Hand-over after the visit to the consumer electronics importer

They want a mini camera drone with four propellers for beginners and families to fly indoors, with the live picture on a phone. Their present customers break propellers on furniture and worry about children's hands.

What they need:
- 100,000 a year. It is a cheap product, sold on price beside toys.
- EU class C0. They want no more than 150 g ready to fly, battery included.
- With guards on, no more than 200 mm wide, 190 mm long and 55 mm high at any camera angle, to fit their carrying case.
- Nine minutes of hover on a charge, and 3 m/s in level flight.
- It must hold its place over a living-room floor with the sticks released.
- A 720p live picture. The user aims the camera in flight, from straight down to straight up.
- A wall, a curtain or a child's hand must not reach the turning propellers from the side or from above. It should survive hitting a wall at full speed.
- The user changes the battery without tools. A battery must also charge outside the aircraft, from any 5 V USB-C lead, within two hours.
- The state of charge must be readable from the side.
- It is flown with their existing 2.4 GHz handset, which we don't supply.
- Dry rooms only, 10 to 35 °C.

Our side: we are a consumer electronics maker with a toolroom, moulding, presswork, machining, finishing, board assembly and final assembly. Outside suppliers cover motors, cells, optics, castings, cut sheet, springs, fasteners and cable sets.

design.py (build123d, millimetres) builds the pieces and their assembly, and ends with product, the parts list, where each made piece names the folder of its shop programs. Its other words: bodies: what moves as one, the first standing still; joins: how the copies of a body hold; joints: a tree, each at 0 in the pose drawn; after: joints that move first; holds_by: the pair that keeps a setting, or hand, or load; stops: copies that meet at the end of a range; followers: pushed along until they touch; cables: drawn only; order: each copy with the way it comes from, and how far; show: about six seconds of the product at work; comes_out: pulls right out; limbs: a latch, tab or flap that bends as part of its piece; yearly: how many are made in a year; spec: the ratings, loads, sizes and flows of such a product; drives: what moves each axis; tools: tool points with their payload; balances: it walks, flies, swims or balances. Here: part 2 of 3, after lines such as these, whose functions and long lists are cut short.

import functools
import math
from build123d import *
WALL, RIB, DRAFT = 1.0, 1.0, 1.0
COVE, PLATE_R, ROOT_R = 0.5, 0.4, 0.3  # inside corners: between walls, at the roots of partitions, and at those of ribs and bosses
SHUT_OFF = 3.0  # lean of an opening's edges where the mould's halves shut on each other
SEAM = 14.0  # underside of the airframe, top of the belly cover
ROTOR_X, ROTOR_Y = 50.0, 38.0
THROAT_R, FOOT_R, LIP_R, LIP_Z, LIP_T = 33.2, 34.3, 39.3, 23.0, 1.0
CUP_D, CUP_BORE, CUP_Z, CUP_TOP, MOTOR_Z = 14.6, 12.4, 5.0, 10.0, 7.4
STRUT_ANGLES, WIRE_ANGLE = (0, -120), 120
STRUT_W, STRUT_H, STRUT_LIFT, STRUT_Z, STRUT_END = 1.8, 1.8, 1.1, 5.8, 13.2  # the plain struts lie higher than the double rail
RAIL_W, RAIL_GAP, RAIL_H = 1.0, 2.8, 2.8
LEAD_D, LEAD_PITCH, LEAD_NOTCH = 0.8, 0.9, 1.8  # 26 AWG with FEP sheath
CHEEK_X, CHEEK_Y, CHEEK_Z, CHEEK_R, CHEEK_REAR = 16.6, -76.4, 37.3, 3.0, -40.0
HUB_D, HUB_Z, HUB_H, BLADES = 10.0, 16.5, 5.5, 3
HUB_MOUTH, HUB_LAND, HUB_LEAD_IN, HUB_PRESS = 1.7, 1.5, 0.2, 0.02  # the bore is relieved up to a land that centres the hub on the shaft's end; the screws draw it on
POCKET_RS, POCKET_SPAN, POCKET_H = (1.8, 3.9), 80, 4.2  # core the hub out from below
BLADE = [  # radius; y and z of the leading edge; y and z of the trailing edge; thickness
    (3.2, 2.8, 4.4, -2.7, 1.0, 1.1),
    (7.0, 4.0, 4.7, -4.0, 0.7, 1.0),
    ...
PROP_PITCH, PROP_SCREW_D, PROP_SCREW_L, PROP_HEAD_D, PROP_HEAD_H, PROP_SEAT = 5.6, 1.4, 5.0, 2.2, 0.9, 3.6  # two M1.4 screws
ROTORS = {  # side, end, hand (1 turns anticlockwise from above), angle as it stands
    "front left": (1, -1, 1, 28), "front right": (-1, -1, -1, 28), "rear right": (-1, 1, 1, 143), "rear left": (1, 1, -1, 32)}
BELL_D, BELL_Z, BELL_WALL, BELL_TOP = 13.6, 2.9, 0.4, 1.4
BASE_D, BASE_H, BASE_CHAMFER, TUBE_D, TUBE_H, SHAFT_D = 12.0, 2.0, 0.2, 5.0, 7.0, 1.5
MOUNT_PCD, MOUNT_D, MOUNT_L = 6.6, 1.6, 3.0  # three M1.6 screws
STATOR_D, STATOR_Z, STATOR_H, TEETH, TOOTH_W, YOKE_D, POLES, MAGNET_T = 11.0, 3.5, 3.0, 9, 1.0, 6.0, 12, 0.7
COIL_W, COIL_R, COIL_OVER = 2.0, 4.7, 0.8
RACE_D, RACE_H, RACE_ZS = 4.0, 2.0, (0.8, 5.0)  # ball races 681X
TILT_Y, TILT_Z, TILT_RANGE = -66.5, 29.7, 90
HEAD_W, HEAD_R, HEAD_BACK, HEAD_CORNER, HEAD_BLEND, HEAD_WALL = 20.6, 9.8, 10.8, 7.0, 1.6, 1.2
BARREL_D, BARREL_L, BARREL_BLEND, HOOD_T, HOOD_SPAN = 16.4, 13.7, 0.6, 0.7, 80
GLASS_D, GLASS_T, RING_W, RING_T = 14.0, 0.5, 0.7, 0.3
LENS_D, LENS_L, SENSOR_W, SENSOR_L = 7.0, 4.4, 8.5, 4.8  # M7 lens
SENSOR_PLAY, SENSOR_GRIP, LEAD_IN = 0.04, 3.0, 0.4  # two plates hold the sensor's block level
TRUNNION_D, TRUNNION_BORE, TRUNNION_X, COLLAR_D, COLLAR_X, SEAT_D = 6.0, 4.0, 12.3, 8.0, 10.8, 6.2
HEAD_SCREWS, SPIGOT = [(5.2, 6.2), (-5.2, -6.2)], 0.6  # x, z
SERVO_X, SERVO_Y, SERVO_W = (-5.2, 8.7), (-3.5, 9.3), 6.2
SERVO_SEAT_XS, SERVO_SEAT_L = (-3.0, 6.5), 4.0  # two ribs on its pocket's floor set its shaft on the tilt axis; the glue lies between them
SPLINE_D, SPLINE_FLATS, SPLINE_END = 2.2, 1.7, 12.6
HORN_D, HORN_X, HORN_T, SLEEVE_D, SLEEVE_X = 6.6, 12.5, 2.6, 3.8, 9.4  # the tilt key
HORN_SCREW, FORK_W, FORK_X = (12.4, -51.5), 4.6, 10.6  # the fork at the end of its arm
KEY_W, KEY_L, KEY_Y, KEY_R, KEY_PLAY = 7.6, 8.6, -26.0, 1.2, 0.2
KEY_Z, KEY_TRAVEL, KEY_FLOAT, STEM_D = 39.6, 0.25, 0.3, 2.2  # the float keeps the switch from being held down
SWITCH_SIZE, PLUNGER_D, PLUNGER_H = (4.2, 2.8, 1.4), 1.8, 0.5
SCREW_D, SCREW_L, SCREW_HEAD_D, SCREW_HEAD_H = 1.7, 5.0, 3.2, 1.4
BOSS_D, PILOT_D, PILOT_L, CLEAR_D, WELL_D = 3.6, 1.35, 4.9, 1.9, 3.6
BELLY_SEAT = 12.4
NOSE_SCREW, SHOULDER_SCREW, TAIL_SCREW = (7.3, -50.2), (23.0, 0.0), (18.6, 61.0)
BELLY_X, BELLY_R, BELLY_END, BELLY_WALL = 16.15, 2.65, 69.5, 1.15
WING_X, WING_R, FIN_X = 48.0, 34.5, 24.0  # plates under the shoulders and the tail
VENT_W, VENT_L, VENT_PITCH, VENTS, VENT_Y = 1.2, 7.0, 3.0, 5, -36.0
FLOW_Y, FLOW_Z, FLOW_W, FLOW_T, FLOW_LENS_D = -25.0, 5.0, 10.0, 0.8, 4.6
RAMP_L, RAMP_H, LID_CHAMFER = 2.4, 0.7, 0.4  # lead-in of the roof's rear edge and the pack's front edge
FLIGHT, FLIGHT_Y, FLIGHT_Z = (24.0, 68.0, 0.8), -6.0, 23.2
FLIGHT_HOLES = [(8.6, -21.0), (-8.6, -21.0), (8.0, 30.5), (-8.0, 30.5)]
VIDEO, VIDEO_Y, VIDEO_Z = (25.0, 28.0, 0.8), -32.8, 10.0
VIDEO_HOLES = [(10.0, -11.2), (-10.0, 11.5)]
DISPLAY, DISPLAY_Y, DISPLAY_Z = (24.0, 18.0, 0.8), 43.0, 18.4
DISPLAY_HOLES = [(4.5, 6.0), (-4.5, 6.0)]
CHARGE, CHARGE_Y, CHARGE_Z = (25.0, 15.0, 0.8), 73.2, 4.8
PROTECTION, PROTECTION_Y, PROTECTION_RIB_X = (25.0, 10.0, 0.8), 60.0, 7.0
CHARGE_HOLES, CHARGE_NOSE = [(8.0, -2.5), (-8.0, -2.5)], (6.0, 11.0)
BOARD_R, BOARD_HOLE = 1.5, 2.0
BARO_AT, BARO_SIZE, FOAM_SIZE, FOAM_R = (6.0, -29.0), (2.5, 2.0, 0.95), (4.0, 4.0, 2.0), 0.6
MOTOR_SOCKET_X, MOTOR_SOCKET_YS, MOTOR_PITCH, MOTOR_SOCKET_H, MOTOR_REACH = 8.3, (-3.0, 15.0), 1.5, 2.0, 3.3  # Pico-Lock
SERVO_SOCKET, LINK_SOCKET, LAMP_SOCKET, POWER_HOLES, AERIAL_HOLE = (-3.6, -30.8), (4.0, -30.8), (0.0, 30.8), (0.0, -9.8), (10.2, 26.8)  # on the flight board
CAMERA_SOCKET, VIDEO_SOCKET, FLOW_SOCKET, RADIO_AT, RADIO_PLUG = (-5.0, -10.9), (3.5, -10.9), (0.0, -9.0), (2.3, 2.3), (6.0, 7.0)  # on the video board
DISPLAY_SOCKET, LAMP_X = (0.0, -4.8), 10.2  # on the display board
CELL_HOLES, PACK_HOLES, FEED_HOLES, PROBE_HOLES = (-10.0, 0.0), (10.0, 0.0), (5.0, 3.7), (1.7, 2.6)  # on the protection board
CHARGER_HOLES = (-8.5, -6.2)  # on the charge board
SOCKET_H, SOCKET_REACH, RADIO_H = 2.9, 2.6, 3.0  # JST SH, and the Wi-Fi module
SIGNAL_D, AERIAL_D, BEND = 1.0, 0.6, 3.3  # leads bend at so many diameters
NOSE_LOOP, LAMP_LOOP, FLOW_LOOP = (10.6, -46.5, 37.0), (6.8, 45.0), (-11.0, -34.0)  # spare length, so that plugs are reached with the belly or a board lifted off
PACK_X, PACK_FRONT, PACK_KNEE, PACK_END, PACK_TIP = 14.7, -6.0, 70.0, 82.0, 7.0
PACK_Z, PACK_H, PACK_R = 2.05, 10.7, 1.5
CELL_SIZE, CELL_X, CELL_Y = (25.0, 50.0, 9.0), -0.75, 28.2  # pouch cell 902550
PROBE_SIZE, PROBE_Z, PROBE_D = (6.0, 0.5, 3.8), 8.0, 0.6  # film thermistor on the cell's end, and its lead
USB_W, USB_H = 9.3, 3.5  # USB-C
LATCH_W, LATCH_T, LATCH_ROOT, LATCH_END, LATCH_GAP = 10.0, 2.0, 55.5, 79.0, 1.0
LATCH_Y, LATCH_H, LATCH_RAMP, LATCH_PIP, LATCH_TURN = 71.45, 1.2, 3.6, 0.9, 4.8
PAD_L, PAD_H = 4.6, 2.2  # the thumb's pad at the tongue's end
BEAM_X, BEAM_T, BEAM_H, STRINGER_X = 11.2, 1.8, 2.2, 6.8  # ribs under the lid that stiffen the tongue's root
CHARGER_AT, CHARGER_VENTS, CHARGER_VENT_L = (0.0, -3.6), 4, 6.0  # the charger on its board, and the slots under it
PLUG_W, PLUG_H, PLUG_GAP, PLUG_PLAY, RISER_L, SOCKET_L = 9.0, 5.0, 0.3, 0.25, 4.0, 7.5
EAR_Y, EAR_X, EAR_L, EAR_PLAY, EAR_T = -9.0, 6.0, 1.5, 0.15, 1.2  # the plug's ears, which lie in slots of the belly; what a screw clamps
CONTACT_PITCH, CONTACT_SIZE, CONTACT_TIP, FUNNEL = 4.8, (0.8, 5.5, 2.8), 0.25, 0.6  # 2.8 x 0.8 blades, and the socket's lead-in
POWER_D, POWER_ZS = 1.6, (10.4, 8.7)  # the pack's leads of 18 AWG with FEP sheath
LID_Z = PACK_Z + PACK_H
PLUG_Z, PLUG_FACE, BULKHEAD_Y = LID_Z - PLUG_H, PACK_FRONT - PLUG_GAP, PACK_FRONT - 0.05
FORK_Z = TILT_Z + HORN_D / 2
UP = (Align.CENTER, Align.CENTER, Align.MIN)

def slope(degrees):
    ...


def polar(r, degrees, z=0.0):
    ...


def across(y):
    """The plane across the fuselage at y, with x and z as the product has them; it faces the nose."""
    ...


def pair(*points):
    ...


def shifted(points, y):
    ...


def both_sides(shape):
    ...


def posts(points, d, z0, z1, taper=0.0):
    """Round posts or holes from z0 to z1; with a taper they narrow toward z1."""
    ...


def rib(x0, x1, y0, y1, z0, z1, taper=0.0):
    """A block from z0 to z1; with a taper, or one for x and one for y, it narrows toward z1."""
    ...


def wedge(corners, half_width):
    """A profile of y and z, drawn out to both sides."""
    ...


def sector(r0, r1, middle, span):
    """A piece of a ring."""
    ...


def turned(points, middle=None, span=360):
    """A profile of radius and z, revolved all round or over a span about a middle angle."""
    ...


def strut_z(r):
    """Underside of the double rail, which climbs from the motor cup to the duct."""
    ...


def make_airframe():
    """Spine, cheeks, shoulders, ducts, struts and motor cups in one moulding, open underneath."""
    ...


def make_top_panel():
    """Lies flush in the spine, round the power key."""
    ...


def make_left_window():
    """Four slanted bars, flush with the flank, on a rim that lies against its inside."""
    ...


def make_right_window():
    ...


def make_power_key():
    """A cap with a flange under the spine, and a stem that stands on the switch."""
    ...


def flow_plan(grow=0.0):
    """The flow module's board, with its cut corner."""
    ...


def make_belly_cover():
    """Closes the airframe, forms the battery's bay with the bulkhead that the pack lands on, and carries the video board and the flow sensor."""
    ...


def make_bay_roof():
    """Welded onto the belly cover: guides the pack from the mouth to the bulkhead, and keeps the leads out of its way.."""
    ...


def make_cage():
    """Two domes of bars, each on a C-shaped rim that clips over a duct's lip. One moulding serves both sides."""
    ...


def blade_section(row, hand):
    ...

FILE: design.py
def hub_pockets(grow=0.0):
    inner, outer = POCKET_RS[0] - grow, POCKET_RS[1] + grow
    with BuildPart() as pocket:
        loft([Pos(0, 0, z) * sector(inner + less, outer - less, 0, POCKET_SPAN + 50 * (grow - less)) for z, less in ((-0.5, 0), (POCKET_H + grow, 0.1))], ruled=True)
    return [pocket.part, pocket.part.rotate(Axis.Z, 180)]


def propeller(hand):
    with BuildPart() as blade:
        loft([blade_section(row, hand) for row in BLADE])
    with BuildPart() as prop:
        add(posts([(0, 0)], HUB_D, 0, HUB_H, DRAFT))
        fillet(prop.edges().sort_by(Axis.Z)[-1], 0.4)
        with PolarLocations(0, BLADES):
            add(blade.part)
        screws = [(0, side * PROP_PITCH / 2) for side in (1, -1)]
        mouth, land, step = HUB_MOUTH / 2, (SHAFT_D - HUB_PRESS) / 2, HUB_H - HUB_LAND
        add(turned([(0, 0), (mouth, 0), (mouth, step - HUB_LEAD_IN), (land, step), (land, HUB_H), (0, HUB_H)]), mode=Mode.SUBTRACT)
        add(posts(screws, PROP_SCREW_D + 0.15, -1, HUB_H + 1), mode=Mode.SUBTRACT)
        add(posts(screws, PROP_HEAD_D + 0.2, PROP_SEAT, HUB_H + 1, -DRAFT) + hub_pockets(), mode=Mode.SUBTRACT)
    return prop.part


def make_propeller_a():
    """Turns anticlockwise from above."""
    return propeller(1)


def make_propeller_b():
    """Turns clockwise from above."""
    return propeller(-1)


# ------------------------------------------------------------------ camera head
def along_y(points, d, y0, y1, taper=0.0):
    """Posts or holes at (x, z), from y0 to y1."""
    return [post.rotate(Axis.X, 90) for post in posts(points, d, -y0, -y1, taper)]


def along_x(d, x0, x1):
    return posts([(0, 0)], d, x0, x1)[0].rotate(Axis.Y, 90)


@functools.cache
def head_body(end, inset=0.0):
    """The head's front (end -1), a drum with the lens barrel, or its squared back (1); with an inset, the room inside."""
    r, back, side = HEAD_R - inset, HEAD_BACK - inset, HEAD_W / 2 - inset
    lean, far, over = slope(DRAFT), HEAD_BACK + 1, 2.0
    with BuildPart() as body:
        with BuildSketch(Plane.YZ) as view:
            if end < 0:
                Circle(r)
            else:
                Polygon((-over, -r - over * lean), (back, back * lean - r), (back, r - back * lean), (-over, r + over * lean), align=None)
                fillet(view.vertices().group_by(Axis.X)[-1], HEAD_CORNER - inset)
        extrude(amount=side + 1, both=True)
        with BuildSketch():
            Polygon((side + end * far * lean, -far), (side - end * far * lean, far), (end * far * lean - side, far), (-side - end * far * lean, -far), align=None)
        extrude(amount=far, both=True, mode=Mode.INTERSECT)
        fillet([e for e in body.edges() if abs(e.center().X) > side - 0.5 and e.bounding_box().max.Y > 0], max(HEAD_BLEND - inset, HEAD_WALL / 2))
        if end < 0:
            add(along_y([(0, 0)], BARREL_D - 2 * inset, (inset + GLASS_T + RING_T if inset else 0) - BARREL_L, -HEAD_R / 4, -DRAFT))
            if not inset:
                fillet(body.edges(Select.NEW), BARREL_BLEND)
    return body.part


def trunnions():
    return [along_x(TRUNNION_D, -TRUNNION_X, TRUNNION_X), along_x(COLLAR_D, -COLLAR_X, COLLAR_X)]


def make_head_front():
    """Carries the lens window, half of each trunnion, and the camera module, which two plates hold level."""
    seat = GLASS_T + RING_T - BARREL_L
    flat, mouth, lean = SENSOR_W / 2 + SENSOR_PLAY, seat + LENS_L + SENSOR_GRIP, SENSOR_GRIP * slope(0.5 * DRAFT)
    plate = wedge([(seat, flat - 1.5 * lean), (mouth, flat + lean), (mouth + LEAD_IN, flat + LEAD_IN), (mouth + LEAD_IN, flat + HEAD_WALL), (seat, flat + HEAD_WALL + 3 * lean)], HEAD_W / 2)
    with BuildPart() as room:
        add(head_body(-1, HEAD_WALL))
        add([plate, plate.mirror(Plane.XY)], mode=Mode.SUBTRACT)
        inside = along_y([(0, 0)], LENS_D + 0.2 + 2 * RIB, seat + LENS_L, seat, -DRAFT) + along_y(HEAD_SCREWS, BOSS_D, 0, -BARREL_L, -DRAFT)
        inside += [rib(x - BOSS_D / 2 + 0.2, x + BOSS_D / 2 - 0.2, z, 2 * z, 0, BARREL_L, -DRAFT).rotate(Axis.X, 90) for x, z in HEAD_SCREWS]
        add(inside, mode=Mode.SUBTRACT)
    with BuildPart() as front:
        add([head_body(-1), *trunnions()])
        loft([across(y) * sector(BARREL_D / 2 - 0.5, BARREL_D / 2 + HOOD_T + grow, -90, HOOD_SPAN + 14 * grow) for y, grow in ((-BARREL_L, 0), (-HEAD_R / 4, 0.2))], ruled=True)
        add([room.part, along_x(TRUNNION_BORE, -HEAD_W, HEAD_W)], mode=Mode.SUBTRACT)
        split(bisect_by=across(0))
        add(along_y(HEAD_SCREWS, BOSS_D - 0.2, 0, SPIGOT))
        cuts = along_y([(0, 0)], GLASS_D + 0.2, seat, -BARREL_L - 1, -DRAFT) + along_y([(0, 0)], LENS_D + 0.15, seat - 1, seat + LENS_L + 1, -0.6 * DRAFT)
        add(cuts + along_y(HEAD_SCREWS, PILOT_D, SPIGOT + 1, SPIGOT + 0.4 - PILOT_L), mode=Mode.SUBTRACT)
    return front.part


def make_head_rear():
    """Cradles the servo in a pocket; two screws draw it onto the front."""
    half, end, within = SERVO_W / 2 + 0.15, SERVO_X[0] - 0.2, head_body(1, HEAD_WALL / 2)
    with BuildPart() as cradle:
        add(rib(end - RIB, HEAD_W, -half - RIB, half + RIB, 0, -HEAD_BACK - 1, -0.6 * DRAFT).rotate(Axis.X, 90))
        fillet(cradle.edges().group_by(Axis.Y)[1], COVE + RIB)
        add(within, mode=Mode.INTERSECT)
    with BuildPart() as pocket:  # the servo's room, with a notch for its lead
        add(rib(end, HEAD_W / 2 - HEAD_WALL, -half, half, 1, HEAD_WALL - HEAD_BACK, 0.6 * DRAFT).rotate(Axis.X, 90))
        fillet(pocket.edges().filter_by_position(Axis.Y, 0, HEAD_BACK), COVE)
        add([rib(x - RIB / 2, x + RIB / 2, -SERVO_SEAT_L / 2, SERVO_SEAT_L / 2, -SERVO_Y[1], -HEAD_BACK, -5 * DRAFT).rotate(Axis.X, 90) for x in SERVO_SEAT_XS], mode=Mode.SUBTRACT)
        fillet(pocket.edges(Select.NEW), ROOT_R)
        add(rib(end - RIB - 0.5, end + 1, COVE + 0.2 - half, half - COVE - 0.2, 1, -HEAD_BACK / 2, 0.6 * DRAFT).rotate(Axis.X, 90))
    with BuildPart() as rear:
        add([head_body(1), *trunnions()])
        add(head_body(1, HEAD_WALL), mode=Mode.SUBTRACT)
        split(bisect_by=across(0), keep=Keep.BOTTOM)
        add([well & within for well in along_y(HEAD_SCREWS, WELL_D + 2 * RIB, 0, HEAD_BACK, -DRAFT)])
        fillet(rear.edges(Select.NEW), PLATE_R)
        add(cradle.part)
        fillet(rear.edges(Select.NEW), ROOT_R)
        add([pocket.part, along_x(TRUNNION_BORE, -HEAD_W, HEAD_W)], mode=Mode.SUBTRACT)
        cuts = along_y(HEAD_SCREWS, BOSS_D - 0.05, -1, SPIGOT) + along_y(HEAD_SCREWS, CLEAR_D, -1, HEAD_CORNER)
        add(cuts + along_y(HEAD_SCREWS, WELL_D - 0.15, SPIGOT + EAR_T, HEAD_BACK + 1, -DRAFT), mode=Mode.SUBTRACT)
    return rear.part


def make_lens_window():
    with BuildPart() as glass:
        Cylinder(GLASS_D / 2, GLASS_T, align=UP)
    return glass.part


def make_lens_ring():
    with BuildPart() as ring:
        with BuildSketch():
            Circle(GLASS_D / 2)
            Circle(GLASS_D / 2 - RING_W, mode=Mode.SUBTRACT)
        extrude(amount=RING_T)
    return ring.part


def spline_section(less=0.0):
    """The servo's output shaft with its two flats."""
    with BuildSketch() as section:
        Circle((SPLINE_D - less) / 2)
        Rectangle(SPLINE_FLATS - less, SPLINE_D, mode=Mode.INTERSECT)
    return section.sketch


def fork_slot():
    """The screw's way through the tilt key's fork, open toward the head."""
    x, y = HORN_SCREW[0], HORN_SCREW[1] - TILT_Y
    with BuildPart() as slot:
        with BuildSketch():
            with Locations((x - FORK_W / 2, y)):
                SlotCenterToCenter(FORK_W, CLEAR_D)
        extrude(amount=HORN_D)
    return slot.part


def make_tilt_key():
    """The servo's horn: pressed onto the flats of its shaft, and screwed to the airframe by the fork on its arm, so the servo turns the head without play.."""
    top, near, far = HORN_D / 2, *(HORN_SCREW[1] - TILT_Y + side * FORK_W / 2 for side in (-1, 1))
    with BuildPart() as key:
        with BuildSketch(Plane.YZ.offset(HORN_X)):
            Circle(HORN_D / 2)
            Polygon((0, top), (0, -top), (near, top - 2 * EAR_T), (near, top), align=None)
        extrude(amount=HORN_T)
        add(rib(FORK_X, HORN_X + HORN_T, near, far, top - EAR_T, top))
        add(fork_slot(), mode=Mode.SUBTRACT)
        add(along_x(SLEEVE_D, SLEEVE_X, HORN_X))
        extrude(Plane.YZ.offset(SLEEVE_X) * spline_section(0.08), amount=SPLINE_END + 0.4 - SLEEVE_X, dir=(1, 0, 0), mode=Mode.SUBTRACT)
    return key.part


def make_servo_case():
    with BuildPart() as case:
        add(rib(*SERVO_X, *SERVO_Y, -SERVO_W / 2, SERVO_W / 2))
        fillet(case.edges().filter_by(Axis.X), 0.6)
        add(along_x(SPLINE_D + 0.1, SERVO_X[1] - 4, SERVO_X[1]), mode=Mode.SUBTRACT)
    return case.part


def make_servo_output():
    with BuildPart() as shaft:
        add(along_x(SPLINE_D, SERVO_X[1] - 3.95, SLEEVE_X))
        extrude(Plane.YZ.offset(SLEEVE_X) * spline_section(), amount=SPLINE_END - SLEEVE_X, dir=(1, 0, 0))
    return shaft.part


def make_camera_module():
    face = GLASS_T + RING_T - BARREL_L + 0.1
    shoulder = face - 0.1 + LENS_L
    with BuildPart() as module:
        add(along_y([(0, 0)], LENS_D, face, shoulder))
        add(rib(-SENSOR_W / 2, SENSOR_W / 2, shoulder, shoulder + SENSOR_L, -SENSOR_W / 2, SENSOR_W / 2))
        add(along_y([(0, 0)], LENS_D - 1.4, face, face + 0.8, 60), mode=Mode.SUBTRACT)
        with Locations((0, face + 2.2, 0)):
            Sphere(2.0)
    return module.part


# ------------------------------------------------------------------ battery pack
def pack_plan(inset=0.0):
    with BuildSketch() as plan:
        x, tip, knee = PACK_X - inset, PACK_TIP - 0.55 * inset, PACK_KNEE - 0.3 * inset
        Polygon((-x, PACK_FRONT + inset), (x, PACK_FRONT + inset), (x, knee), (tip, PACK_END - inset), (-tip, PACK_END - inset), (-x, knee), align=None)
        fillet(plan.vertices().group_by(Axis.Y)[1], 8 - inset)
        fillet(plan.vertices().group_by(Axis.Y)[0] + plan.vertices().group_by(Axis.Y)[-1], 2 - inset)
    return plan.sketch


def usb_notch():
    return rib(-USB_W / 2, USB_W / 2, PACK_END - 2, PACK_END + 0.1, CHARGE_Z + CHARGE[2] - 0.1, LID_Z + 1, -SHUT_OFF)


def socket_notch():
    return rib(-PLUG_W / 2 - 0.15, PLUG_W / 2 + 0.15, PACK_FRONT - 0.1, PACK_FRONT + 1.6, PLUG_Z, LID_Z + 1, -SHUT_OFF)


def make_pack_case():
    """A tray for the cell, with the socket in its front and two boards in its tail.."""
    floor, holes, behind = PACK_Z + WALL, shifted(CHARGE_HOLES, CHARGE_Y), PACK_FRONT + SOCKET_L + 0.05
    # A partition from wall to wall, tied to the front by two ribs and welded to the lid, backs the socket and shields the cell; the leads cross it in a notch.
    with BuildPart() as partition:
        add(rib(WALL / 2 - PACK_X, PACK_X - WALL / 2, behind + 0.1, behind + 0.1 + RIB, LID_Z, floor - 0.3, -0.6 * DRAFT))
        add(rib(BEAM_X - 0.4, PACK_X, behind - RIB, behind + 2 * RIB, POWER_ZS[1] - POWER_D, LID_Z + 1, -0.6 * DRAFT), mode=Mode.SUBTRACT)
    with BuildPart() as case:
        extrude(Pos(0, 0, LID_Z) * pack_plan(), amount=PACK_H, dir=(0, 0, -1), taper=0.6 * DRAFT)
        fillet(case.edges().group_by(Axis.Z)[0], PACK_R)
        extrude(Pos(0, 0, LID_Z) * pack_plan(WALL), amount=LID_Z - floor, dir=(0, 0, -1), taper=0.6 * DRAFT, mode=Mode.SUBTRACT)
        fillet(case.edges().filter_by_position(Axis.Z, floor - 0.01, floor + 0.01), COVE)
        add(partition.part)
        fillet(case.edges(Select.NEW), PLATE_R)
        add(both_sides(rib(PLUG_W / 2 - RIB, PLUG_W / 2, PACK_FRONT + WALL / 2, behind + RIB / 2, PLUG_Z - 1.1, floor - 0.3, -0.6 * DRAFT)))
        fillet(case.edges(Select.NEW), ROOT_R)
        rests = [rib(-USB_W / 2, USB_W / 2, PACK_END - 5, PACK_END - 5 + RIB, CHARGE_Z, floor - 0.3, -DRAFT)]  # under the USB socket
        rests += both_sides(rib(PROTECTION_RIB_X - RIB, PROTECTION_RIB_X + RIB / 2, PROTECTION_Y - 4, PROTECTION_Y + 2, CHARGE_Z, floor - 0.3, -DRAFT))  # under the protection board
        add(rests + posts(holes, BOSS_D - 0.4, CHARGE_Z, floor - 0.3, -DRAFT))
        fillet(case.edges(Select.NEW), ROOT_R)
        add(posts(holes, BOARD_HOLE - 0.15, CHARGE_Z, CHARGE_Z + CHARGE[2] + 1, 2 * DRAFT))
        add([usb_notch(), socket_notch()], mode=Mode.SUBTRACT)
        with BuildSketch(Plane.XY.offset(PACK_Z)):  # air for the charger, which leaves beside the latch
            with Locations((CHARGER_AT[0], CHARGE_Y + CHARGER_AT[1] + 1.5)), GridLocations(VENT_PITCH, 0, CHARGER_VENTS, 1):
                SlotOverall(CHARGER_VENT_L, VENT_W, rotation=90)
        extrude(amount=WALL, mode=Mode.SUBTRACT)
    return case.part


def make_pack_lid():
    """Welded onto the tray. Its tongue latches inside the airframe's tail."""
    top, holes, under = LID_Z + WALL, shifted(CHARGE_HOLES, CHARGE_Y), LID_Z + WALL - LATCH_T
    with BuildPart() as lid:
        extrude(Pos(0, 0, LID_Z) * pack_plan(), amount=WALL, dir=(0, 0, 1), taper=2 * DRAFT)
        with BuildSketch(Plane.XY.offset(LID_Z)):
            with Locations((0, LATCH_ROOT)):
                Rectangle(LATCH_W + 2 * LATCH_GAP, LATCH_END + LATCH_GAP - LATCH_ROOT, align=(Align.CENTER, Align.MIN))
                Rectangle(LATCH_W, LATCH_END - LATCH_ROOT, align=(Align.CENTER, Align.MIN), mode=Mode.SUBTRACT)
        extrude(amount=WALL, mode=Mode.SUBTRACT)
        add(wedge([(PACK_FRONT, top - LID_CHAMFER), (PACK_FRONT + 2 * LID_CHAMFER, top), (PACK_FRONT, top)], PACK_X), mode=Mode.SUBTRACT)
        add(rib(-LATCH_W / 2, LATCH_W / 2, LATCH_ROOT - 0.5, LATCH_END, under, LID_Z))
        add(rib(-BEAM_X, BEAM_X, LATCH_ROOT - BEAM_T, LATCH_ROOT, LID_Z, LID_Z - BEAM_H, DRAFT))
        add(both_sides(rib(STRINGER_X, STRINGER_X + RIB, LATCH_ROOT - 0.5, holes[0][1] - BOSS_D / 3, LID_Z, LID_Z - BEAM_H, 0.6 * DRAFT)))
        add(wedge([(LATCH_Y - LATCH_RAMP, top), (LATCH_Y, top), (LATCH_Y, top + LATCH_H), (LATCH_Y - 0.8, top + LATCH_H)], LATCH_W / 2 - 0.5))
        add(rib(-LATCH_W / 2, LATCH_W / 2, LATCH_END - PAD_L, LATCH_END, top, top + PAD_H, 3 * DRAFT))
        with BuildSketch(Plane.YZ):
            with Locations((LATCH_END - PAD_L / 2, top + PAD_H)), GridLocations(1.4, 0, 3, 1):
                Trapezoid(0.9, 0.2, 60, align=(Align.CENTER, Align.MIN))
        extrude(amount=LATCH_W / 2 - 0.5, both=True)
        add(rib(1.2 - LATCH_W / 2, LATCH_W / 2 - 1.2, LATCH_END - PAD_L + 1.2, LATCH_END - 1.2, under, top + PAD_H - 1.2, DRAFT), mode=Mode.SUBTRACT)
        add(rib(-1, 1, LATCH_END - 1.2, LATCH_END, under, under - LATCH_PIP, 3 * DRAFT))
        add(posts(holes, BOSS_D + 0.2, CHARGE_Z + CHARGE[2], LID_Z + 0.3, -DRAFT))
        add(posts(holes, BOARD_HOLE, CHARGE_Z + CHARGE[2], LID_Z - 0.2, DRAFT), mode=Mode.SUBTRACT)
        half = USB_W / 2 + USB_H * slope(SHUT_OFF) - 0.1
        add(rib(-half, half, PACK_END - 0.2 - RIB, PACK_END - 0.2, CHARGE_Z + CHARGE[2] + USB_H, LID_Z + 0.3, (-SHUT_OFF, -DRAFT)))  # closes the USB notch
        add(both_sides(rib(PLUG_W / 2 + 2.5, PACK_X - 3.5, PACK_FRONT + WALL + 0.15, PACK_FRONT + WALL + 0.15 + RIB, LID_Z - 1, LID_Z + 0.3, -DRAFT)))  # locate the lid
    return lid.part


def make_cell():
    with BuildPart() as cell:
        Box(*CELL_SIZE, align=UP)
        fillet(cell.edges().filter_by(Axis.Y), 2)
    return cell.part


def make_cell_thermistor():
    """Taped to the pouch."""
    with BuildPart() as film:
        Box(*PROBE_SIZE, align=(Align.CENTER, Align.MIN, Align.CENTER))
    return film.part


def blade_pair(sections):
    """Two blades, or their slots, through sections of y, width and height."""
    with BuildPart() as blade:
        for y, width, height in sections:
            with BuildSketch(across(y)):
                Rectangle(width, height)
        loft(ruled=True)
    return both_sides(blade.part.translate((CONTACT_PITCH / 2, 0, PLUG_H / 2)))


def make_battery_socket():
    """Its face lies at y = 0; a flange behind the tray's wall takes the pull. Funnels gather the blades."""
    width, depth, height = CONTACT_SIZE[0] + 0.04, CONTACT_SIZE[1] + 0.3, CONTACT_SIZE[2] + 0.7
    with BuildPart() as socket:
        add([rib(-PLUG_W / 2, PLUG_W / 2, 0, SOCKET_L, 0, PLUG_H), rib(-PLUG_W / 2 - 1, PLUG_W / 2 + 1, WALL + 0.15, 2 * WALL, -1, PLUG_H)])
        add(blade_pair([(0, width + 2 * FUNNEL, height + FUNNEL), (WALL, width, height), (depth, width, height)]), mode=Mode.SUBTRACT)
    return socket.part


def make_battery_plug():
    """Its face lies at y = 0. It hangs from the flight board by a riser, and its ears give push and pull to the belly."""
    width, length, height = CONTACT_SIZE
    back, ear = FLIGHT_Y + POWER_HOLES[1] - RISER_L / 2 - PLUG_FACE, EAR_Y - PLUG_FACE
    with BuildPart() as plug:
        add(rib(-EAR_X, EAR_X, ear - EAR_L / 2, ear + EAR_L / 2, 0, PLUG_H))
        add(rib(-PLUG_W / 2, PLUG_W / 2, back, 0, 0, PLUG_H))
        chamfer(plug.edges().group_by(Axis.Z)[0], LEAD_IN)
        add(rib(-PLUG_W / 2, PLUG_W / 2, back, back + RISER_L, PLUG_H, FLIGHT_Z - PLUG_Z))  # its two pins in the board are not drawn
        add(blade_pair([(0, width, height), (length - 0.6, width, height), (length, width - 2 * CONTACT_TIP, height - 4 * CONTACT_TIP)]))
    return plug.part


# ------------------------------------------------------------------ boards and sensors
def board_plan(size, tip=None):
    """A board's outline; tip: half the width and the length of a narrowed +y end."""
    x, y = size[0] / 2, size[1] / 2
    end = [(x, y - tip[1]), (tip[0], y), (-tip[0], y), (-x, y - tip[1])] if tip else [(x, y), (-x, y)]
    with BuildSketch() as plan:
        Polygon((-x, -y), (x, -y), *end, align=None)
        fillet(plan.vertices(), BOARD_R)
    return plan.sketch


def board(size, holes, tip=None):
    with BuildPart() as bare:
        extrude(board_plan(size, tip), amount=size[2], dir=(0, 0, 1))
        if holes:
            with Locations(*holes):
                Hole(BOARD_HOLE / 2)
    return bare.part


def make_flight_board():
    return board(FLIGHT, FLIGHT_HOLES)


def make_video_board():
    return board(VIDEO, VIDEO_HOLES)


def make_display_board():
    return board(DISPLAY, DISPLAY_HOLES)


def make_charge_board():
    return board(CHARGE, CHARGE_HOLES, CHARGE_NOSE)


def make_protection_board():
    return board(PROTECTION, [])


def make_barometer():
    with BuildPart() as sensor:
        Box(*BARO_SIZE, align=UP)
    return sensor.part


def make_barometer_foam():
    with BuildPart() as foam:
        with BuildSketch():
            RectangleRounded(*FOAM_SIZE[:2], FOAM_R)
        extrude(amount=FOAM_SIZE[2])
    return foam.part


def make_flow_module():
    with BuildPart() as module:
        extrude(flow_plan(), amount=FLOW_T)
        Box(FLOW_W - 4, FLOW_W - 4, 2, align=UP)
        add(posts([(0, 0)], FLOW_LENS_D, 0, 1.6 - FLOW_Z))
        add(posts([(0, 0)], FLOW_LENS_D - 1.6, 1.6 - FLOW_Z, 2.2 - FLOW_Z, 55), mode=Mode.SUBTRACT)
    return module.part


def make_switch_body():
    with BuildPart() as body:
        Box(*SWITCH_SIZE, align=UP)
        add(posts([(0, 0)], PLUNGER_D + 0.1, SWITCH_SIZE[2] - PLUNGER_H - KEY_TRAVEL, SWITCH_SIZE[2]), mode=Mode.SUBTRACT)
    return body.part


def make_switch_plunger():
    with BuildPart() as plunger:
        with Locations((0, 0, SWITCH_SIZE[2])):
            Cylinder(PLUNGER_D / 2, 2 * PLUNGER_H)
    return plunger.part


# ------------------------------------------------------------------ the bought motor
def mount_holes():
    return [tuple(polar(MOUNT_PCD / 2, 60 + 120 * k))[:2] for k in range(3)]


def make_motor_base():
    """Foot and bearing tube; the leads leave toward +x."""
    low, high = RACE_ZS
    bore, land = RACE_D / 2, RACE_D / 2 - 0.3
    with BuildPart() as base:
        add(turned([(bore, 0), (BASE_D / 2 - BASE_CHAMFER, 0), (BASE_D / 2, BASE_CHAMFER), (BASE_D / 2, BASE_H), (TUBE_D / 2, BASE_H), (TUBE_D / 2, TUBE_H), (bore, TUBE_H), (bore, high), (land, high), (land, low + RACE_H), (bore, low + RACE_H)]))
        add(posts(mount_holes(), MOUNT_D, 0, BASE_H), mode=Mode.SUBTRACT)
    return base.part


def make_motor_stator():
    with BuildPart() as stator:
        with BuildSketch(Plane.XY.offset(STATOR_Z)):
            Circle(YOKE_D / 2)
            with PolarLocations(0, TEETH):
                Rectangle(STATOR_D / 2 - 0.3, TOOTH_W, align=(Align.MIN, Align.CENTER))
                add(sector(STATOR_D / 2 - 0.55, STATOR_D / 2, 0, 360 / TEETH - 8))
            Circle(TUBE_D / 2, mode=Mode.SUBTRACT)
        extrude(amount=STATOR_H)
    return stator.part


def make_motor_winding():
    """Nine coils, linked at their lower ends."""
    start, low = YOKE_D / 2 + 0.05, STATOR_Z - COIL_OVER
    with BuildPart() as coil:
        with BuildSketch(Plane.YZ.offset(start)):
            with Locations((0, STATOR_Z + STATOR_H / 2)):
                RectangleRounded(COIL_W, STATOR_H + 2 * COIL_OVER, COIL_OVER)
                Rectangle(TOOTH_W, STATOR_H, mode=Mode.SUBTRACT)
        extrude(amount=COIL_R - start)
    with BuildPart() as winding:
        add(turned([(start + 0.3, low - 0.3), (start + 1, low - 0.3), (start + 1, low + 0.3), (start + 0.3, low + 0.3)]))
        with PolarLocations(0, TEETH):
            add(coil.part)
    return winding.part


def make_motor_bearing():
    with BuildPart() as race:
        add(posts([(0, 0)], RACE_D, 0, RACE_H))
        Hole(SHAFT_D / 2 + 0.01)
    return race.part

def make_motor_bell():
    """The bell with its shaft, which a clip keeps under the lower race."""
    top, r = HUB_Z - MOTOR_Z, BELL_D / 2
    shaft, clip = SHAFT_D / 2, RACE_ZS[0] - 0.05
    with BuildPart() as bell:
        add(turned([(0, 0.2), (shaft, 0.2), (shaft, clip - 0.3), (shaft + 0.6, clip - 0.3), (shaft + 0.6, clip), (shaft, clip), (shaft, TUBE_H + 0.05), (shaft + 0.4, TUBE_H + 0.05), (shaft + 0.4, top - BELL_TOP),
                    (r - BELL_WALL, top - BELL_TOP), (r - BELL_WALL, BELL_Z), (r, BELL_Z), (r, top - 0.4), (r - 0.4, top), (shaft, top), (shaft, top + HUB_H - 0.7), (shaft - 0.2, top + HUB_H - 0.4), (0, top + HUB_H - 0.4)]))
        add(posts([(0, side * PROP_PITCH / 2) for side in (1, -1)], PROP_SCREW_D, top - BELL_TOP, top), mode=Mode.SUBTRACT)
        for k in range(4):
            extrude(Pos(0, 0, top) * sector(HUB_D / 2 - 0.6, r - 1.1, 45 + 90 * k, 55), amount=BELL_TOP, dir=(0, 0, -1), mode=Mode.SUBTRACT)
    return bell.part


def make_motor_magnets():
    r = BELL_D / 2 - BELL_WALL
    with BuildPart() as magnets:
        with BuildSketch(Plane.XY.offset(STATOR_Z - 0.2)):
            Circle(r)
            Circle(r - 0.15, mode=Mode.SUBTRACT)
            with PolarLocations(0, POLES):
                add(sector(r - MAGNET_T, r - 0.1, 0, 360 / POLES - 6))
        extrude(amount=STATOR_H + 0.4)
    return magnets.part


# ------------------------------------------------------------------ screws
def screw(d, length, head_d, head_h, tip_d, tip_l):
    """A pan head screw with a cross recess."""
    with BuildPart() as body:
        add(turned([(0, -length), (tip_d / 2, -length), (d / 2, tip_l - length), (d / 2, 0), (head_d / 2, 0), (head_d / 2, head_h), (0, head_h)]))
        fillet(body.edges().sort_by(Axis.Z)[-1], 0.5 * head_h)
        with BuildSketch(Plane.XY.offset(head_h)):
            Rectangle(0.55 * head_d, 0.12 * head_d)
            Rectangle(0.12 * head_d, 0.55 * head_d)
        extrude(amount=-0.6 * head_h, mode=Mode.SUBTRACT)
    return body.part


def make_shell_screw():
    return screw(SCREW_D, SCREW_L, SCREW_HEAD_D, SCREW_HEAD_H, 0.3, 1.35)


def make_motor_screw():
    return screw(MOUNT_D, MOUNT_L, 3.2, 1.3, 1.2, 0.2)


def make_propeller_screw():
    return screw(PROP_SCREW_D, PROP_SCREW_L, PROP_HEAD_D, PROP_HEAD_H, 1.1, 0.15)


# ------------------------------------------------------------------ where things stand
DOWN = Rot(180, 0, 0)  # a screw driven from below
HEAD = Pos(0, TILT_Y, TILT_Z)
FRONTWARD = Rot(90, 0, 0)
AXES = [Pos(side * ROTOR_X, end * ROTOR_Y, MOTOR_Z) for side, end, _, _ in ROTORS.values()]
WIRE_WAYS = [math.degrees(math.atan2(-end * polar(1, WIRE_ANGLE).Y, side * polar(1, WIRE_ANGLE).X)) for side, end, _, _ in ROTORS.values()]
STATORS = [axis * Rot(0, 0, way) for axis, way in zip(AXES, WIRE_WAYS)]
BELLS = [axis * Rot(0, 0, angle) for axis, (*_, angle) in zip(AXES, ROTORS.values())]
HUBS = [bell * Pos(0, 0, HUB_Z - MOTOR_Z) for bell in BELLS]
SWITCH_AT = Pos(0, KEY_Y, FLIGHT_Z + FLIGHT[2])
BAROMETER_AT = Pos(BARO_AT[0], BARO_AT[1] + FLIGHT_Y, FLIGHT_Z + FLIGHT[2])

if __name__ == "__main__":
    cage, propeller_a, propeller_b = make_cage(), make_propeller_a(), make_propeller_b()
    base, stator, winding, bearing, bell, magnets = make_motor_base(), make_motor_stator(), make_motor_winding(), make_motor_bearing(), make_motor_bell(), make_motor_magnets()
    shell_screw, motor_screw, propeller_screw = make_shell_screw(), make_motor_screw(), make_propeller_screw()
    assembly = Compound(children=[
        Location() * make_airframe(),  # Airframe-1
        Location() * make_belly_cover(),  # Belly cover-1
        Location() * make_bay_roof(),  # Bay roof-1
        *[Location((side * ROTOR_X, 0, LIP_Z), 90 - 90 * side) * cage for side in (1, -1)],  # Cage
        Location() * make_left_window(),  # Left window-1
        Location() * make_right_window(),  # Right window-1
        Location() * make_top_panel(),  # Top panel-1
        Location() * make_power_key(),  # Power key-1
        *[place * propeller_a for place in HUBS[0::2]],  # Propeller A
        *[place * propeller_b for place in HUBS[1::2]],  # Propeller B
        *[place * base for place in STATORS],  # Motor base
        *[place * stator for place in STATORS],  # Motor stator
        *[place * winding for place in STATORS],  # Motor winding
        *[place * Pos(0, 0, z) * bearing for place in STATORS for z in RACE_ZS],  # Motor bearing
        *[place * bell for place in BELLS],  # Motor bell
        *[place * magnets for place in BELLS],  # Motor magnets
        *[place * Pos(x, y, -WALL) * DOWN * motor_screw for place in STATORS for x, y in mount_holes()],  # Motor screw
        *[place * Pos(0, side * PROP_PITCH / 2, PROP_SEAT) * propeller_screw for place in HUBS for side in (1, -1)],  # Propeller screw
        HEAD * make_head_front(),  # Head front-1
        HEAD * make_head_rear(),  # Head rear-1
        HEAD * Pos(0, GLASS_T + RING_T - BARREL_L, 0) * FRONTWARD * make_lens_window(),  # Lens window-1
        HEAD * Pos(0, RING_T - BARREL_L, 0) * FRONTWARD * make_lens_ring(),  # Lens ring-1
        HEAD * make_camera_module(),  # Camera module-1
        HEAD * make_servo_case(),  # Servo case-1
        HEAD * make_servo_output(),  # Servo output-1
        HEAD * make_tilt_key(),  # Tilt key-1
        Pos(0, FLIGHT_Y, FLIGHT_Z) * make_flight_board(),  # Flight board-1
        Pos(0, VIDEO_Y, VIDEO_Z) * make_video_board(),  # Video board-1
        Pos(0, DISPLAY_Y, DISPLAY_Z) * make_display_board(),  # Display board-1
        Pos(0, CHARGE_Y, CHARGE_Z) * make_charge_board(),  # Charge board-1
        Pos(0, PROTECTION_Y, CHARGE_Z) * make_protection_board(),  # Protection board-1
        SWITCH_AT * make_switch_body(),  # Switch body-1
        SWITCH_AT * make_switch_plunger(),  # Switch plunger-1
        BAROMETER_AT * make_barometer(),  # Barometer-1
        BAROMETER_AT * Pos(0, 0, BARO_SIZE[2]) * make_barometer_foam(),  # Barometer foam-1
        Pos(0, FLOW_Y, FLOW_Z) * make_flow_module(),  # Flow module-1
        Location() * make_pack_case(),  # Pack case-1
        Location() * make_pack_lid(),  # Pack lid-1
        Pos(CELL_X, CELL_Y, PACK_Z + WALL) * make_cell(),  # Cell-1
        Pos(0, CELL_Y + CELL_SIZE[1] / 2, PROBE_Z) * make_cell_thermistor(),  # Cell thermistor-1
        Pos(0, PACK_FRONT, PLUG_Z) * make_battery_socket(),  # Battery socket-1
        Pos(0, PLUG_FACE, PLUG_Z) * make_battery_plug(),  # Battery plug-1
        *[Pos(x, y, BELLY_SEAT) * DOWN * shell_screw for x, y in pair(NOSE_SCREW, SHOULDER_SCREW, TAIL_SCREW)],  # Shell screw
        *[Pos(x, y + FLIGHT_Y, FLIGHT_Z) * DOWN * shell_screw for x, y in FLIGHT_HOLES],  # Shell screw
        *[Pos(x, y + DISPLAY_Y, DISPLAY_Z) * DOWN * shell_screw for x, y in DISPLAY_HOLES],  # Shell screw
        *[Pos(x, y + VIDEO_Y, VIDEO_Z + VIDEO[2]) * shell_screw for x, y in VIDEO_HOLES],  # Shell screw
        Pos(*HORN_SCREW, FORK_Z - EAR_T) * DOWN * shell_screw,  # Shell screw-15
        *[HEAD * Pos(x, SPIGOT + EAR_T, z) * Rot(-90, 0, 0) * shell_screw for x, z in HEAD_SCREWS],  # Shell screw
    ])


# ------------------------------------------------------------------ the product
def copies(name, first, last):
    return [f"{name}-{k}" for k in range(first, last + 1)]


def moulded(folder, material, finish):
    return {"folder": folder, "material": material, "finish": finish}


def tapped(x, y, z0, z1, d, pitch):
    return {"male": False, "d": d, "pitch": pitch, "from": [x, y, z0], "to": [x, y, z1]}


def motor_parts(k):
    return [f"Motor {part}-{k}" for part in ("base", "stator", "winding", "bell", "magnets")] + copies("Motor bearing", 2 * k - 1, 2 * k)


def cable(d, colour, *corners, body="frame", on_head=0):
    """A lead from corner to corner, rounded at each; its first corners may ride on the camera head."""
    corners = [Vector(corner) for corner in corners]
    ways = [(b - a).normalized() for a, b in zip(corners, corners[1:])]
    points = [(0, corners[0], ways[0])]
    for k, (corner, u, v) in enumerate(zip(corners[1:], ways, ways[1:]), 1):
        half = u.get_angle(v) / 2
        run = BEND * d * slope(half)
        points += [(k, corner - u * run, u), (k, corner + (v - u).normalized() * run * slope(half / 2), (u + v).normalized()), (k, corner + v * run, v)]
    points.append((len(ways), corners[-1], ways[-1]))
    rounded = lambda vector: [round(value, 3) for value in vector]
    return {"d": d, "finish": f"{colour} rubber", "through": [["head" if k < on_head else body, rounded(at), rounded(way)] for k, at, way in points]}


def motor_lead(side, end, k):
    """From a motor's foot up the double rail, through the duct's foot and under the shoulder to the socket; k is -1, 0 or 1."""
    low, high, lift = MOTOR_Z + 0.9, SEAM + LEAD_NOTCH / 2, RAIL_H / 2
    radius = lambda z: CUP_D / 2 + (z - lift - STRUT_Z) / (strut_z(1) - strut_z(0))
    along = lambda r, z: Vector(ROTOR_X, -ROTOR_Y) + polar(r, WIRE_ANGLE, z) + polar(k * LEAD_PITCH, WIRE_ANGLE + 90)
    mouth = Vector(MOTOR_SOCKET_X + MOTOR_REACH, FLIGHT_Y + MOTOR_SOCKET_YS[0] - k * MOTOR_PITCH, FLIGHT_Z - MOTOR_SOCKET_H / 2)
    corners = [along(BASE_D / 2, low), along(radius(low), low), along(radius(high), high), along(WING_R + 3 - 0.7 * k, high), mouth + Vector(5, 0), mouth]
    return cable(LEAD_D, "white", *[(side * c.X, -end * c.Y, c.Z) for c in corners])


def harness():
    """All leads, each from its source to its socket or hole.."""
    # A signal lead of three to five cores of 32 AWG is drawn as one round cable, without its plug
    flight = lambda at, out, z: Vector(at[0], FLIGHT_Y + at[1] + out * SOCKET_REACH, FLIGHT_Z + z)
    video = lambda at, out, z: Vector(at[0], VIDEO_Y + at[1] + out * SOCKET_REACH, VIDEO_Z + VIDEO[2] + z)
    head = lambda x, y, z: Vector(x, TILT_Y + y, TILT_Z + z)
    level = lambda point, z: Vector(point.X, point.Y, z)
    cheek, under = 1.8 - CHEEK_X, -1.1 * SIGNAL_D
    camera, link, flow = video(CAMERA_SOCKET, 0, SOCKET_H), video(VIDEO_SOCKET, 0, SOCKET_H), video(FLOW_SOCKET, 1, -VIDEO[2] - SOCKET_H / 2)
    servo, uplink, lamps = flight(SERVO_SOCKET, -1, -SOCKET_H / 2), flight(LINK_SOCKET, -1, -SOCKET_H / 2), flight(LAMP_SOCKET, 1, FLIGHT[2] + SOCKET_H / 2)
    display = Vector(DISPLAY_SOCKET[0], DISPLAY_Y + DISPLAY_SOCKET[1], DISPLAY_Z + DISPLAY[2] + SOCKET_H)
    aerial, wifi, sensor = flight(AERIAL_HOLE, 0, 0), video(RADIO_AT, 0, RADIO_H) + Vector(RADIO_PLUG), Vector(2 - FLOW_W / 2, FLOW_Y - 1, FLOW_Z + 1.5)
    (loop_x, loop_y, loop_z), (lamp_x, lamp_y), (flow_x, flow_y) = NOSE_LOOP, LAMP_LOOP, FLOW_LOOP
    rise = lambda socket, x: [socket, socket + Vector(0, 0, 2.5), (x, loop_y, FLIGHT_Z), (x, loop_y, loop_z)]
    leads = [motor_lead(side, end, k) for side, end, _, _ in ROTORS.values() for k in (-1, 0, 1)]
    leads += [
        cable(SIGNAL_D, "black", head(-SENSOR_W / 2, -5.6, 0), head(-6.3, -4.5, 0), head(-8.3, 0, 0), head(cheek, 0, 0), head(cheek + 0.2, 13.5, 0),
              (-loop_x - 0.6, loop_y, loop_z), *rise(camera, -2)[::-1], on_head=3),
        cable(SIGNAL_D, "orange", head(SERVO_X[0], 0, under), head(cheek, 0, under), head(cheek + 0.2, 12, under), servo + Vector(-8.5, -6.5, 0.5), servo + Vector(0, -4), servo, on_head=1),
        cable(SIGNAL_D, "white", *rise(link, 1), NOSE_LOOP, (loop_x + 0.6, uplink.Y - 4, uplink.Z), uplink + Vector(0, -4), uplink),
        cable(SIGNAL_D, "white", flow, (flow.X, flow_y, flow.Z), (flow_x, flow_y, sensor.Z), (flow_x, sensor.Y, sensor.Z), sensor),
        cable(SIGNAL_D, "white", lamps, lamps + Vector(0, 4), *[(x, y, lamps.Z) for x, y in ((lamp_x, lamps.Y + 8.5), (lamp_x, lamp_y), (-lamp_x, lamp_y), (-lamp_x, display.Y))], level(display, lamps.Z), display),
        cable(AERIAL_D, "white", aerial, level(aerial, SEAM + 2), level(aerial, SEAM + 2) + Vector(-1, 25)),
        cable(AERIAL_D, "grey", wifi, wifi + Vector(4, -5, 2), wifi + Vector(5, -29, 5))]
    channel, tail = (CELL_X + CELL_SIZE[0] / 2 + PACK_X - WALL) / 2 - 0.03, CELL_Y + CELL_SIZE[1] / 2
    for pole, colour, lane in zip((1, -1), ("red", "black"), POWER_ZS):
        source, outlet = (Vector(at[0], PROTECTION_Y + at[1] + pole * CONTACT_PITCH / 2, CHARGE_Z + PROTECTION[2]) for at in (CELL_HOLES, PACK_HOLES))
        tab, turn = source.X + 1.8 * (pole + 1), source.Y - 2.2 - (pole + 1)
        leads += [cable(POWER_D, colour, (tab, tail, lane - 1), (tab, turn, lane - 1), source, body="pack"),
                  cable(POWER_D, colour, outlet, (channel, turn, lane), (channel, PACK_FRONT + 4.5, lane), (PLUG_W / 2, PACK_FRONT + 4.5, lane), body="pack")]
    charger = Vector(CHARGER_HOLES) + (0, CHARGE_Y, CHARGE_Z + CHARGE[2])
    feed, probe = (Vector(at) + (0, PROTECTION_Y, CHARGE_Z + PROTECTION[2]) for at in (FEED_HOLES, PROBE_HOLES))
    leads.append(cable(SIGNAL_D, "white", charger, level(charger, LID_Z - 3), level(feed, LID_Z - 3), feed, body="pack"))
    leads.append(cable(PROBE_D, "black", (probe.X, tail + PROBE_SIZE[1], PROBE_Z), level(probe, PROBE_Z), probe, body="pack"))
    return leads


GREY, SMOKE = "#cfd0d2 plastic", "#77787b plastic"
MOTOR = "brushless outrunner motor 1103, 10000 rpm/V, 0.24 ohm, 3.7 V 4 A"
SERVO = "micro servo 1.7 g, 180 degrees, 3.7 V 0.2 A, 7 mN m"
SWITCH = "SMD tact switch 4.2 x 2.8, 12 V 50 mA"
PROPELLERS = ["Propeller A-1", "Propeller B-1", "Propeller A-2", "Propeller B-2"]
PACK = ["Pack case-1", "Pack lid-1", "Cell-1", "Cell thermistor-1", "Protection board-1", "Charge board-1", "Battery socket-1"]
TOP, UNDER = [0, 0, 1], [0, 0, -1]

product = {
    "name": "Fly Mini camera quadcopter",
    "yearly": 100000,
    "pieces": {
        "Airframe": moulded("airframe", "ABS", GREY),
        "Belly cover": moulded("belly_cover", "ABS", GREY),
        "Bay roof": moulded("bay_roof", "ABS", GREY),
        "Cage": moulded("cage", "PC-ABS", "#dcdddf plastic"),  # grows like the airframe with warmth and damp, so its clips keep their catch
        "Left window": moulded("left_window", "PC", "#12b4f5 plastic"),  # both windows and the propellers are translucent
        "Right window": moulded("right_window", "PC", "#12b4f5 plastic"),
        "Top panel": moulded("top_panel", "ABS", GREY),
        "Power key": moulded("power_key", "ABS", "#5c5d60 plastic"),
        "Propeller A": moulded("propeller_a", "PA6", SMOKE),
        "Propeller B": moulded("propeller_b", "PA6", SMOKE),
        "Head front": moulded("head_front", "ABS", "black plastic"),
        "Head rear": moulded("head_rear", "ABS", "black plastic"),
        "Tilt key": moulded("tilt_key", "acetal (POM)", "white plastic"),
        "Pack case": moulded("pack_case", "ABS", GREY),
        "Pack lid": moulded("pack_lid", "ABS", GREY),
        "Lens window": {"folder": "lens_window", "material": "PC", "finish": "clear"},
        "Lens ring": {"folder": "lens_ring", "material": "aluminium 5052-H32", "finish": "aluminium"},
        "Barometer foam": {"folder": "barometer_foam", "material": "foam", "finish": "black foam"},
        "Flight board": {"folder": "flight_board", "material": "FR4", "finish": "green"},
        "Video board": {"folder": "video_board", "material": "FR4", "finish": "green"},
        "Display board": {"folder": "display_board", "material": "FR4", "finish": "green"},
        "Charge board": {"folder": "charge_board", "material": "FR4", "finish": "green"},
        "Protection board": {"folder": "protection_board", "material": "FR4", "finish": "green"},
        "Motor base": {"bought": MOTOR, "material": "aluminium", "finish": "black paint", "grams": 0.65, "threads": [tapped(x, y, 0, BASE_H, MOUNT_D, 0.35) for x, y in mount_holes()]},
        "Motor stator": {"bought": MOTOR, "material": "steel", "finish": "#3f8a4a paint", "grams": 0.9},
        "Motor winding": {"bought": MOTOR, "material": "copper", "finish": "copper", "grams": 0.6},
        "Motor bearing": {"bought": MOTOR, "material": "steel", "finish": "steel", "grams": 0.12},
        "Motor bell": {"bought": MOTOR, "material": "steel", "finish": "nickel", "grams": 1.5,
                       "threads": [tapped(0, side * PROP_PITCH / 2, HUB_Z - MOTOR_Z, HUB_Z - MOTOR_Z - BELL_TOP, PROP_SCREW_D, 0.3) for side in (1, -1)]},
        "Motor magnets": {"bought": MOTOR, "material": "steel", "finish": "nickel", "grams": 0.55},
        "Servo case": {"bought": SERVO, "material": "ABS", "finish": "#23408e plastic", "grams": 1.6},
        "Servo output": {"bought": SERVO, "material": "acetal (POM)", "finish": "white plastic", "grams": 0.1},
        "Camera module": {"bought": "USB 2.0 high-speed camera module 2 MP, 720p at 25 frames/s, M7 lens of 60 degrees, 5 V 0.4 W", "material": "PC", "finish": "#1d2430 plastic", "grams": 0.9},
        "Flow module": {"bought": "optical flow sensor module 10 x 10 with lens, 3.3 V 0.05 W", "material": "PC", "finish": "black plastic", "grams": 0.5},
        "Barometer": {"bought": "barometric pressure sensor BMP280, 3.3 V", "material": "steel", "finish": "nickel", "grams": 0.01},
        "Switch body": {"bought": SWITCH, "material": "PA6", "finish": "steel", "grams": 0.04},
        "Switch plunger": {"bought": SWITCH, "material": "PA6", "finish": "black plastic", "grams": 0.01},
        "Cell": {"bought": "lithium polymer pouch cell 902550, 3.7 V 1000 mAh 25C", "material": "aluminium", "finish": "aluminium", "grams": 22},
        "Cell thermistor": {"bought": "film NTC thermistor 100k, B 4100, with leads", "material": "PET", "finish": "#c98a2b plastic", "grams": 0.03},
        "Battery socket": {"bought": "battery blade socket, 2 poles, 30 A, with 0.6 of lead-in", "material": "PA6", "finish": "black plastic", "grams": 0.6},
        "Battery plug": {"bought": "battery blade plug, 2 poles, 30 A, right-angle board mount", "material": "PA6", "finish": "black plastic", "grams": 1.4},
        "Shell screw": {"bought": "TAPPING 1.7x5"},
        "Motor screw": {"bought": "ISO7045 M1.6x3"},  # with a thread-locking patch
        "Propeller screw": {"bought": "cross recess micro screw M1.4 x 5 with locking patch", "material": "steel", "finish": "blackened steel", "grams": 0.07,
                            "threads": [{"male": True, "d": PROP_SCREW_D, "pitch": 0.3, "from": [0, 0, 0], "to": [0, 0, -PROP_SCREW_L]}]},
    },
    "bodies": {
        "frame": ["Airframe-1"],
        **{f"{name} rotor": [f"Motor bell-{k}", f"Motor magnets-{k}", PROPELLERS[k - 1], *copies("Propeller screw", 2 * k - 1, 2 * k)] for k, name in enumerate(ROTORS, 1)},
        "head": ["Head front-1", "Head rear-1", "Lens window-1", "Lens ring-1", "Camera module-1", "Servo case-1", *copies("Shell screw", 16, 17)],
        "key": ["Power key-1"],
        "plunger": ["Switch plunger-1"],
        "pack": PACK,
    },
    "joins": [
        ["Cage-1", "Airframe-1", "snap"], ["Cage-2", "Airframe-1", "snap"],
        ["Top panel-1", "Airframe-1", "glue"], ["Left window-1", "Airframe-1", "glue"], ["Right window-1", "Airframe-1", "glue"],
        ["Lens window-1", "Head front-1", "glue"], ["Lens ring-1", "Lens window-1", "glue"], ["Camera module-1", "Head front-1", "glue"],
        ["Servo case-1", "Head rear-1", "glue"], ["Tilt key-1", "Servo output-1", "press"],
        ["Switch body-1", "Flight board-1", "solder"], ["Barometer-1", "Flight board-1", "solder"], ["Battery plug-1", "Flight board-1", "solder"],
        *[[name, f"Motor bell-{k}", "press"] for k, name in enumerate(PROPELLERS, 1)],
        ["Barometer foam-1", "Barometer-1", "glue"],  # the adhesive spares the sensor's vent, and the foam is pressed down round it onto the board
        ["Flow module-1", "Belly cover-1", "glue"],
        ["Pack lid-1", "Pack case-1", "weld"], ["Bay roof-1", "Belly cover-1", "weld"],  # by ultrasound; the ridge that melts into the seam is not drawn
        ["Cell-1", "Pack case-1", "glue"], ["Protection board-1", "Pack case-1", "glue"], ["Cell thermistor-1", "Cell-1", "glue"],  # by double-sided tape
    ],
    "joints": [
        *[{"name": f"{name} rotor", "type": "hinge", "on": "frame", "moves": f"{name} rotor", "at": [side * ROTOR_X, end * ROTOR_Y, HUB_Z], "axis": [0, 0, hand]} for name, (side, end, hand, _) in ROTORS.items()],
        {"name": "camera tilt", "type": "hinge", "on": "frame", "moves": "head", "at": [0, TILT_Y, TILT_Z], "axis": [-1, 0, 0], "range": [-TILT_RANGE, TILT_RANGE]},
        {"name": "key", "type": "slide", "on": "frame", "moves": "key", "at": [0, KEY_Y, KEY_Z], "axis": UNDER, "range": [-KEY_FLOAT, KEY_TRAVEL], "holds_by": ["Switch plunger-1", "Switch body-1"]},
        {"name": "plunger", "type": "slide", "on": "frame", "moves": "plunger", "at": [0, KEY_Y, FLIGHT_Z], "axis": UNDER, "range": [0, KEY_TRAVEL], "holds_by": ["Switch plunger-1", "Switch body-1"]},
        {"name": "pack", "type": "slide", "on": "frame", "moves": "pack", "at": [0, CELL_Y, PLUG_Z], "axis": [0, 1, 0], "range": [0, BELLY_END - PACK_FRONT + 5], "comes_out": True,
         "after": {"latch": LATCH_TURN}, "holds_by": ["Pack lid-1", "Airframe-1"]},
    ],
    "limbs": [{"name": "latch", "of": "Pack lid-1", "box": [[-LATCH_W / 2 - 0.3, LATCH_ROOT + 0.5, LID_Z - 2.5], [LATCH_W / 2 + 0.3, LATCH_END + 0.3, LID_Z + 4]],
               "at": [0, LATCH_ROOT, LID_Z + WALL - LATCH_T / 2], "axis": [-1, 0, 0], "range": [0, LATCH_TURN]}],
    "followers": [{"joint": "plunger", "between": ["Switch plunger-1", "Power key-1"], "toward": -1}],
    "stops": [{"joint": "key", "at": -KEY_FLOAT, "between": ["Power key-1", "Airframe-1"]}, {"joint": "plunger", "at": KEY_TRAVEL, "between": ["Switch plunger-1", "Switch body-1"]},
              {"joint": "pack", "at": 0, "between": ["Pack case-1", "Belly cover-1"]}],
    # A rotor gives 0.95 mN m an ampere over 0.2 A of idle current. It lifts its quarter of 130 g at 17,600 rpm with 2.0 mN m (2.3 A), and 51 g at 22,000 rpm with 3.1 mN m (3.4 A).
    # With 0.28 ohm in motor, leads and bridge, and 0.035 in cell, guard, plug and main switch, a cell at 3.7 V reaches that speed, and one at 3.5 V still lifts 4 x 48 g.
    # The servo's gearing is about 300 to 1.
    "drives": [
        *[{"joint": f"{name} rotor", "by": [f"Motor stator-{k}", f"Motor bell-{k}"], "rated": 0.0026, "peak": 0.0036, "speed": 22000 * 6} for k, name in enumerate(ROTORS, 1)],
        {"joint": "camera tilt", "by": ["Servo output-1", "Servo case-1"], "rated": 0.003, "peak": 0.007, "speed": 60},
    ],
    "tools": [{"on": "Lens window-1", "at": [0, TILT_Y - BARREL_L, TILT_Z], "payload_kg": 0}],
    "balances": True,
    # Rails: the cell, 3.7 V, 6.6 A in hover (24 W) and 17 A at most, through the pack's guard, two 18 AWG leads and the blade plug to the flight board's main switch;
    #   behind it the four bridges, and two fused rails of 1 A: one for the servo and the logic's 3.3 V 0.2 A, one for the video board's 3.3 V 0.4 A and 5 V 0.1 A.
    #   5 V from USB-C to the switching charger, whose 0.8 A and thermistor line reach the protection board by a three-core lead; the thermistor's own lead goes on to the cell.
    # Motors: a bridge of three N and P pairs each, 4 A, by three 26 AWG leads that carry it in turn. A motor comes with its keyed plug, which passes on edge down between
    #   the rails; the leads are then laid under the tabs and into the notch in the duct's foot. No brakes or encoders: they commutate from the back voltage, and a stall cuts them.
    # Servo: its fused rail and a pulse output, by a three-core lead through the hollow trunnion. Camera: high-speed USB to the video board, by a shielded four-core lead beside it.
    # Flow sensor: a keyed lead to the video board. Video board and display: a keyed lead each to the flight board, which carries gyro, barometer, radio and power switch.
    #   The video board's sockets have five ways for the camera, six for the flow sensor and four for the flight board, so no plug fits another's socket.
    # The key works an on/off chip. Held for two seconds, it opens the main switch whatever the processor does, and so cuts the drives and all else from the cell.
    "cables": harness(),
    "order": [
        {"put": ["Airframe-1"]},
        *[step for k in range(1, 5) for step in ({"put": motor_parts(k), "from": TOP, "travel": 25}, {"put": copies("Motor screw", 3 * k - 2, 3 * k), "from": UNDER, "travel": 10})],
        {"put": ["Left window-1"], "path": [[-1.8, 0, 0], [0, 0, -25]]},
        {"put": ["Right window-1"], "path": [[1.8, 0, 0], [0, 0, -25]]},
        {"put": ["Top panel-1"], "from": TOP, "travel": 10},
        {"put": ["Display board-1"], "from": UNDER, "travel": 20},
        {"put": copies("Shell screw", 11, 12), "from": UNDER, "travel": 20},
        {"put": ["Power key-1"], "from": UNDER, "travel": 45},
        {"group": "flight board", "steps": [
            {"put": ["Flight board-1"]},
            {"put": ["Switch body-1", "Switch plunger-1"], "from": TOP, "travel": 10},
            {"put": ["Barometer-1"], "from": TOP, "travel": 10},
            {"put": ["Battery plug-1"], "from": UNDER, "travel": 10},
            {"put": ["Barometer foam-1"], "from": TOP, "travel": 10}]},
        {"put": ["@flight board"], "from": UNDER, "travel": 30},
        {"put": copies("Shell screw", 7, 10), "from": UNDER, "travel": 25},
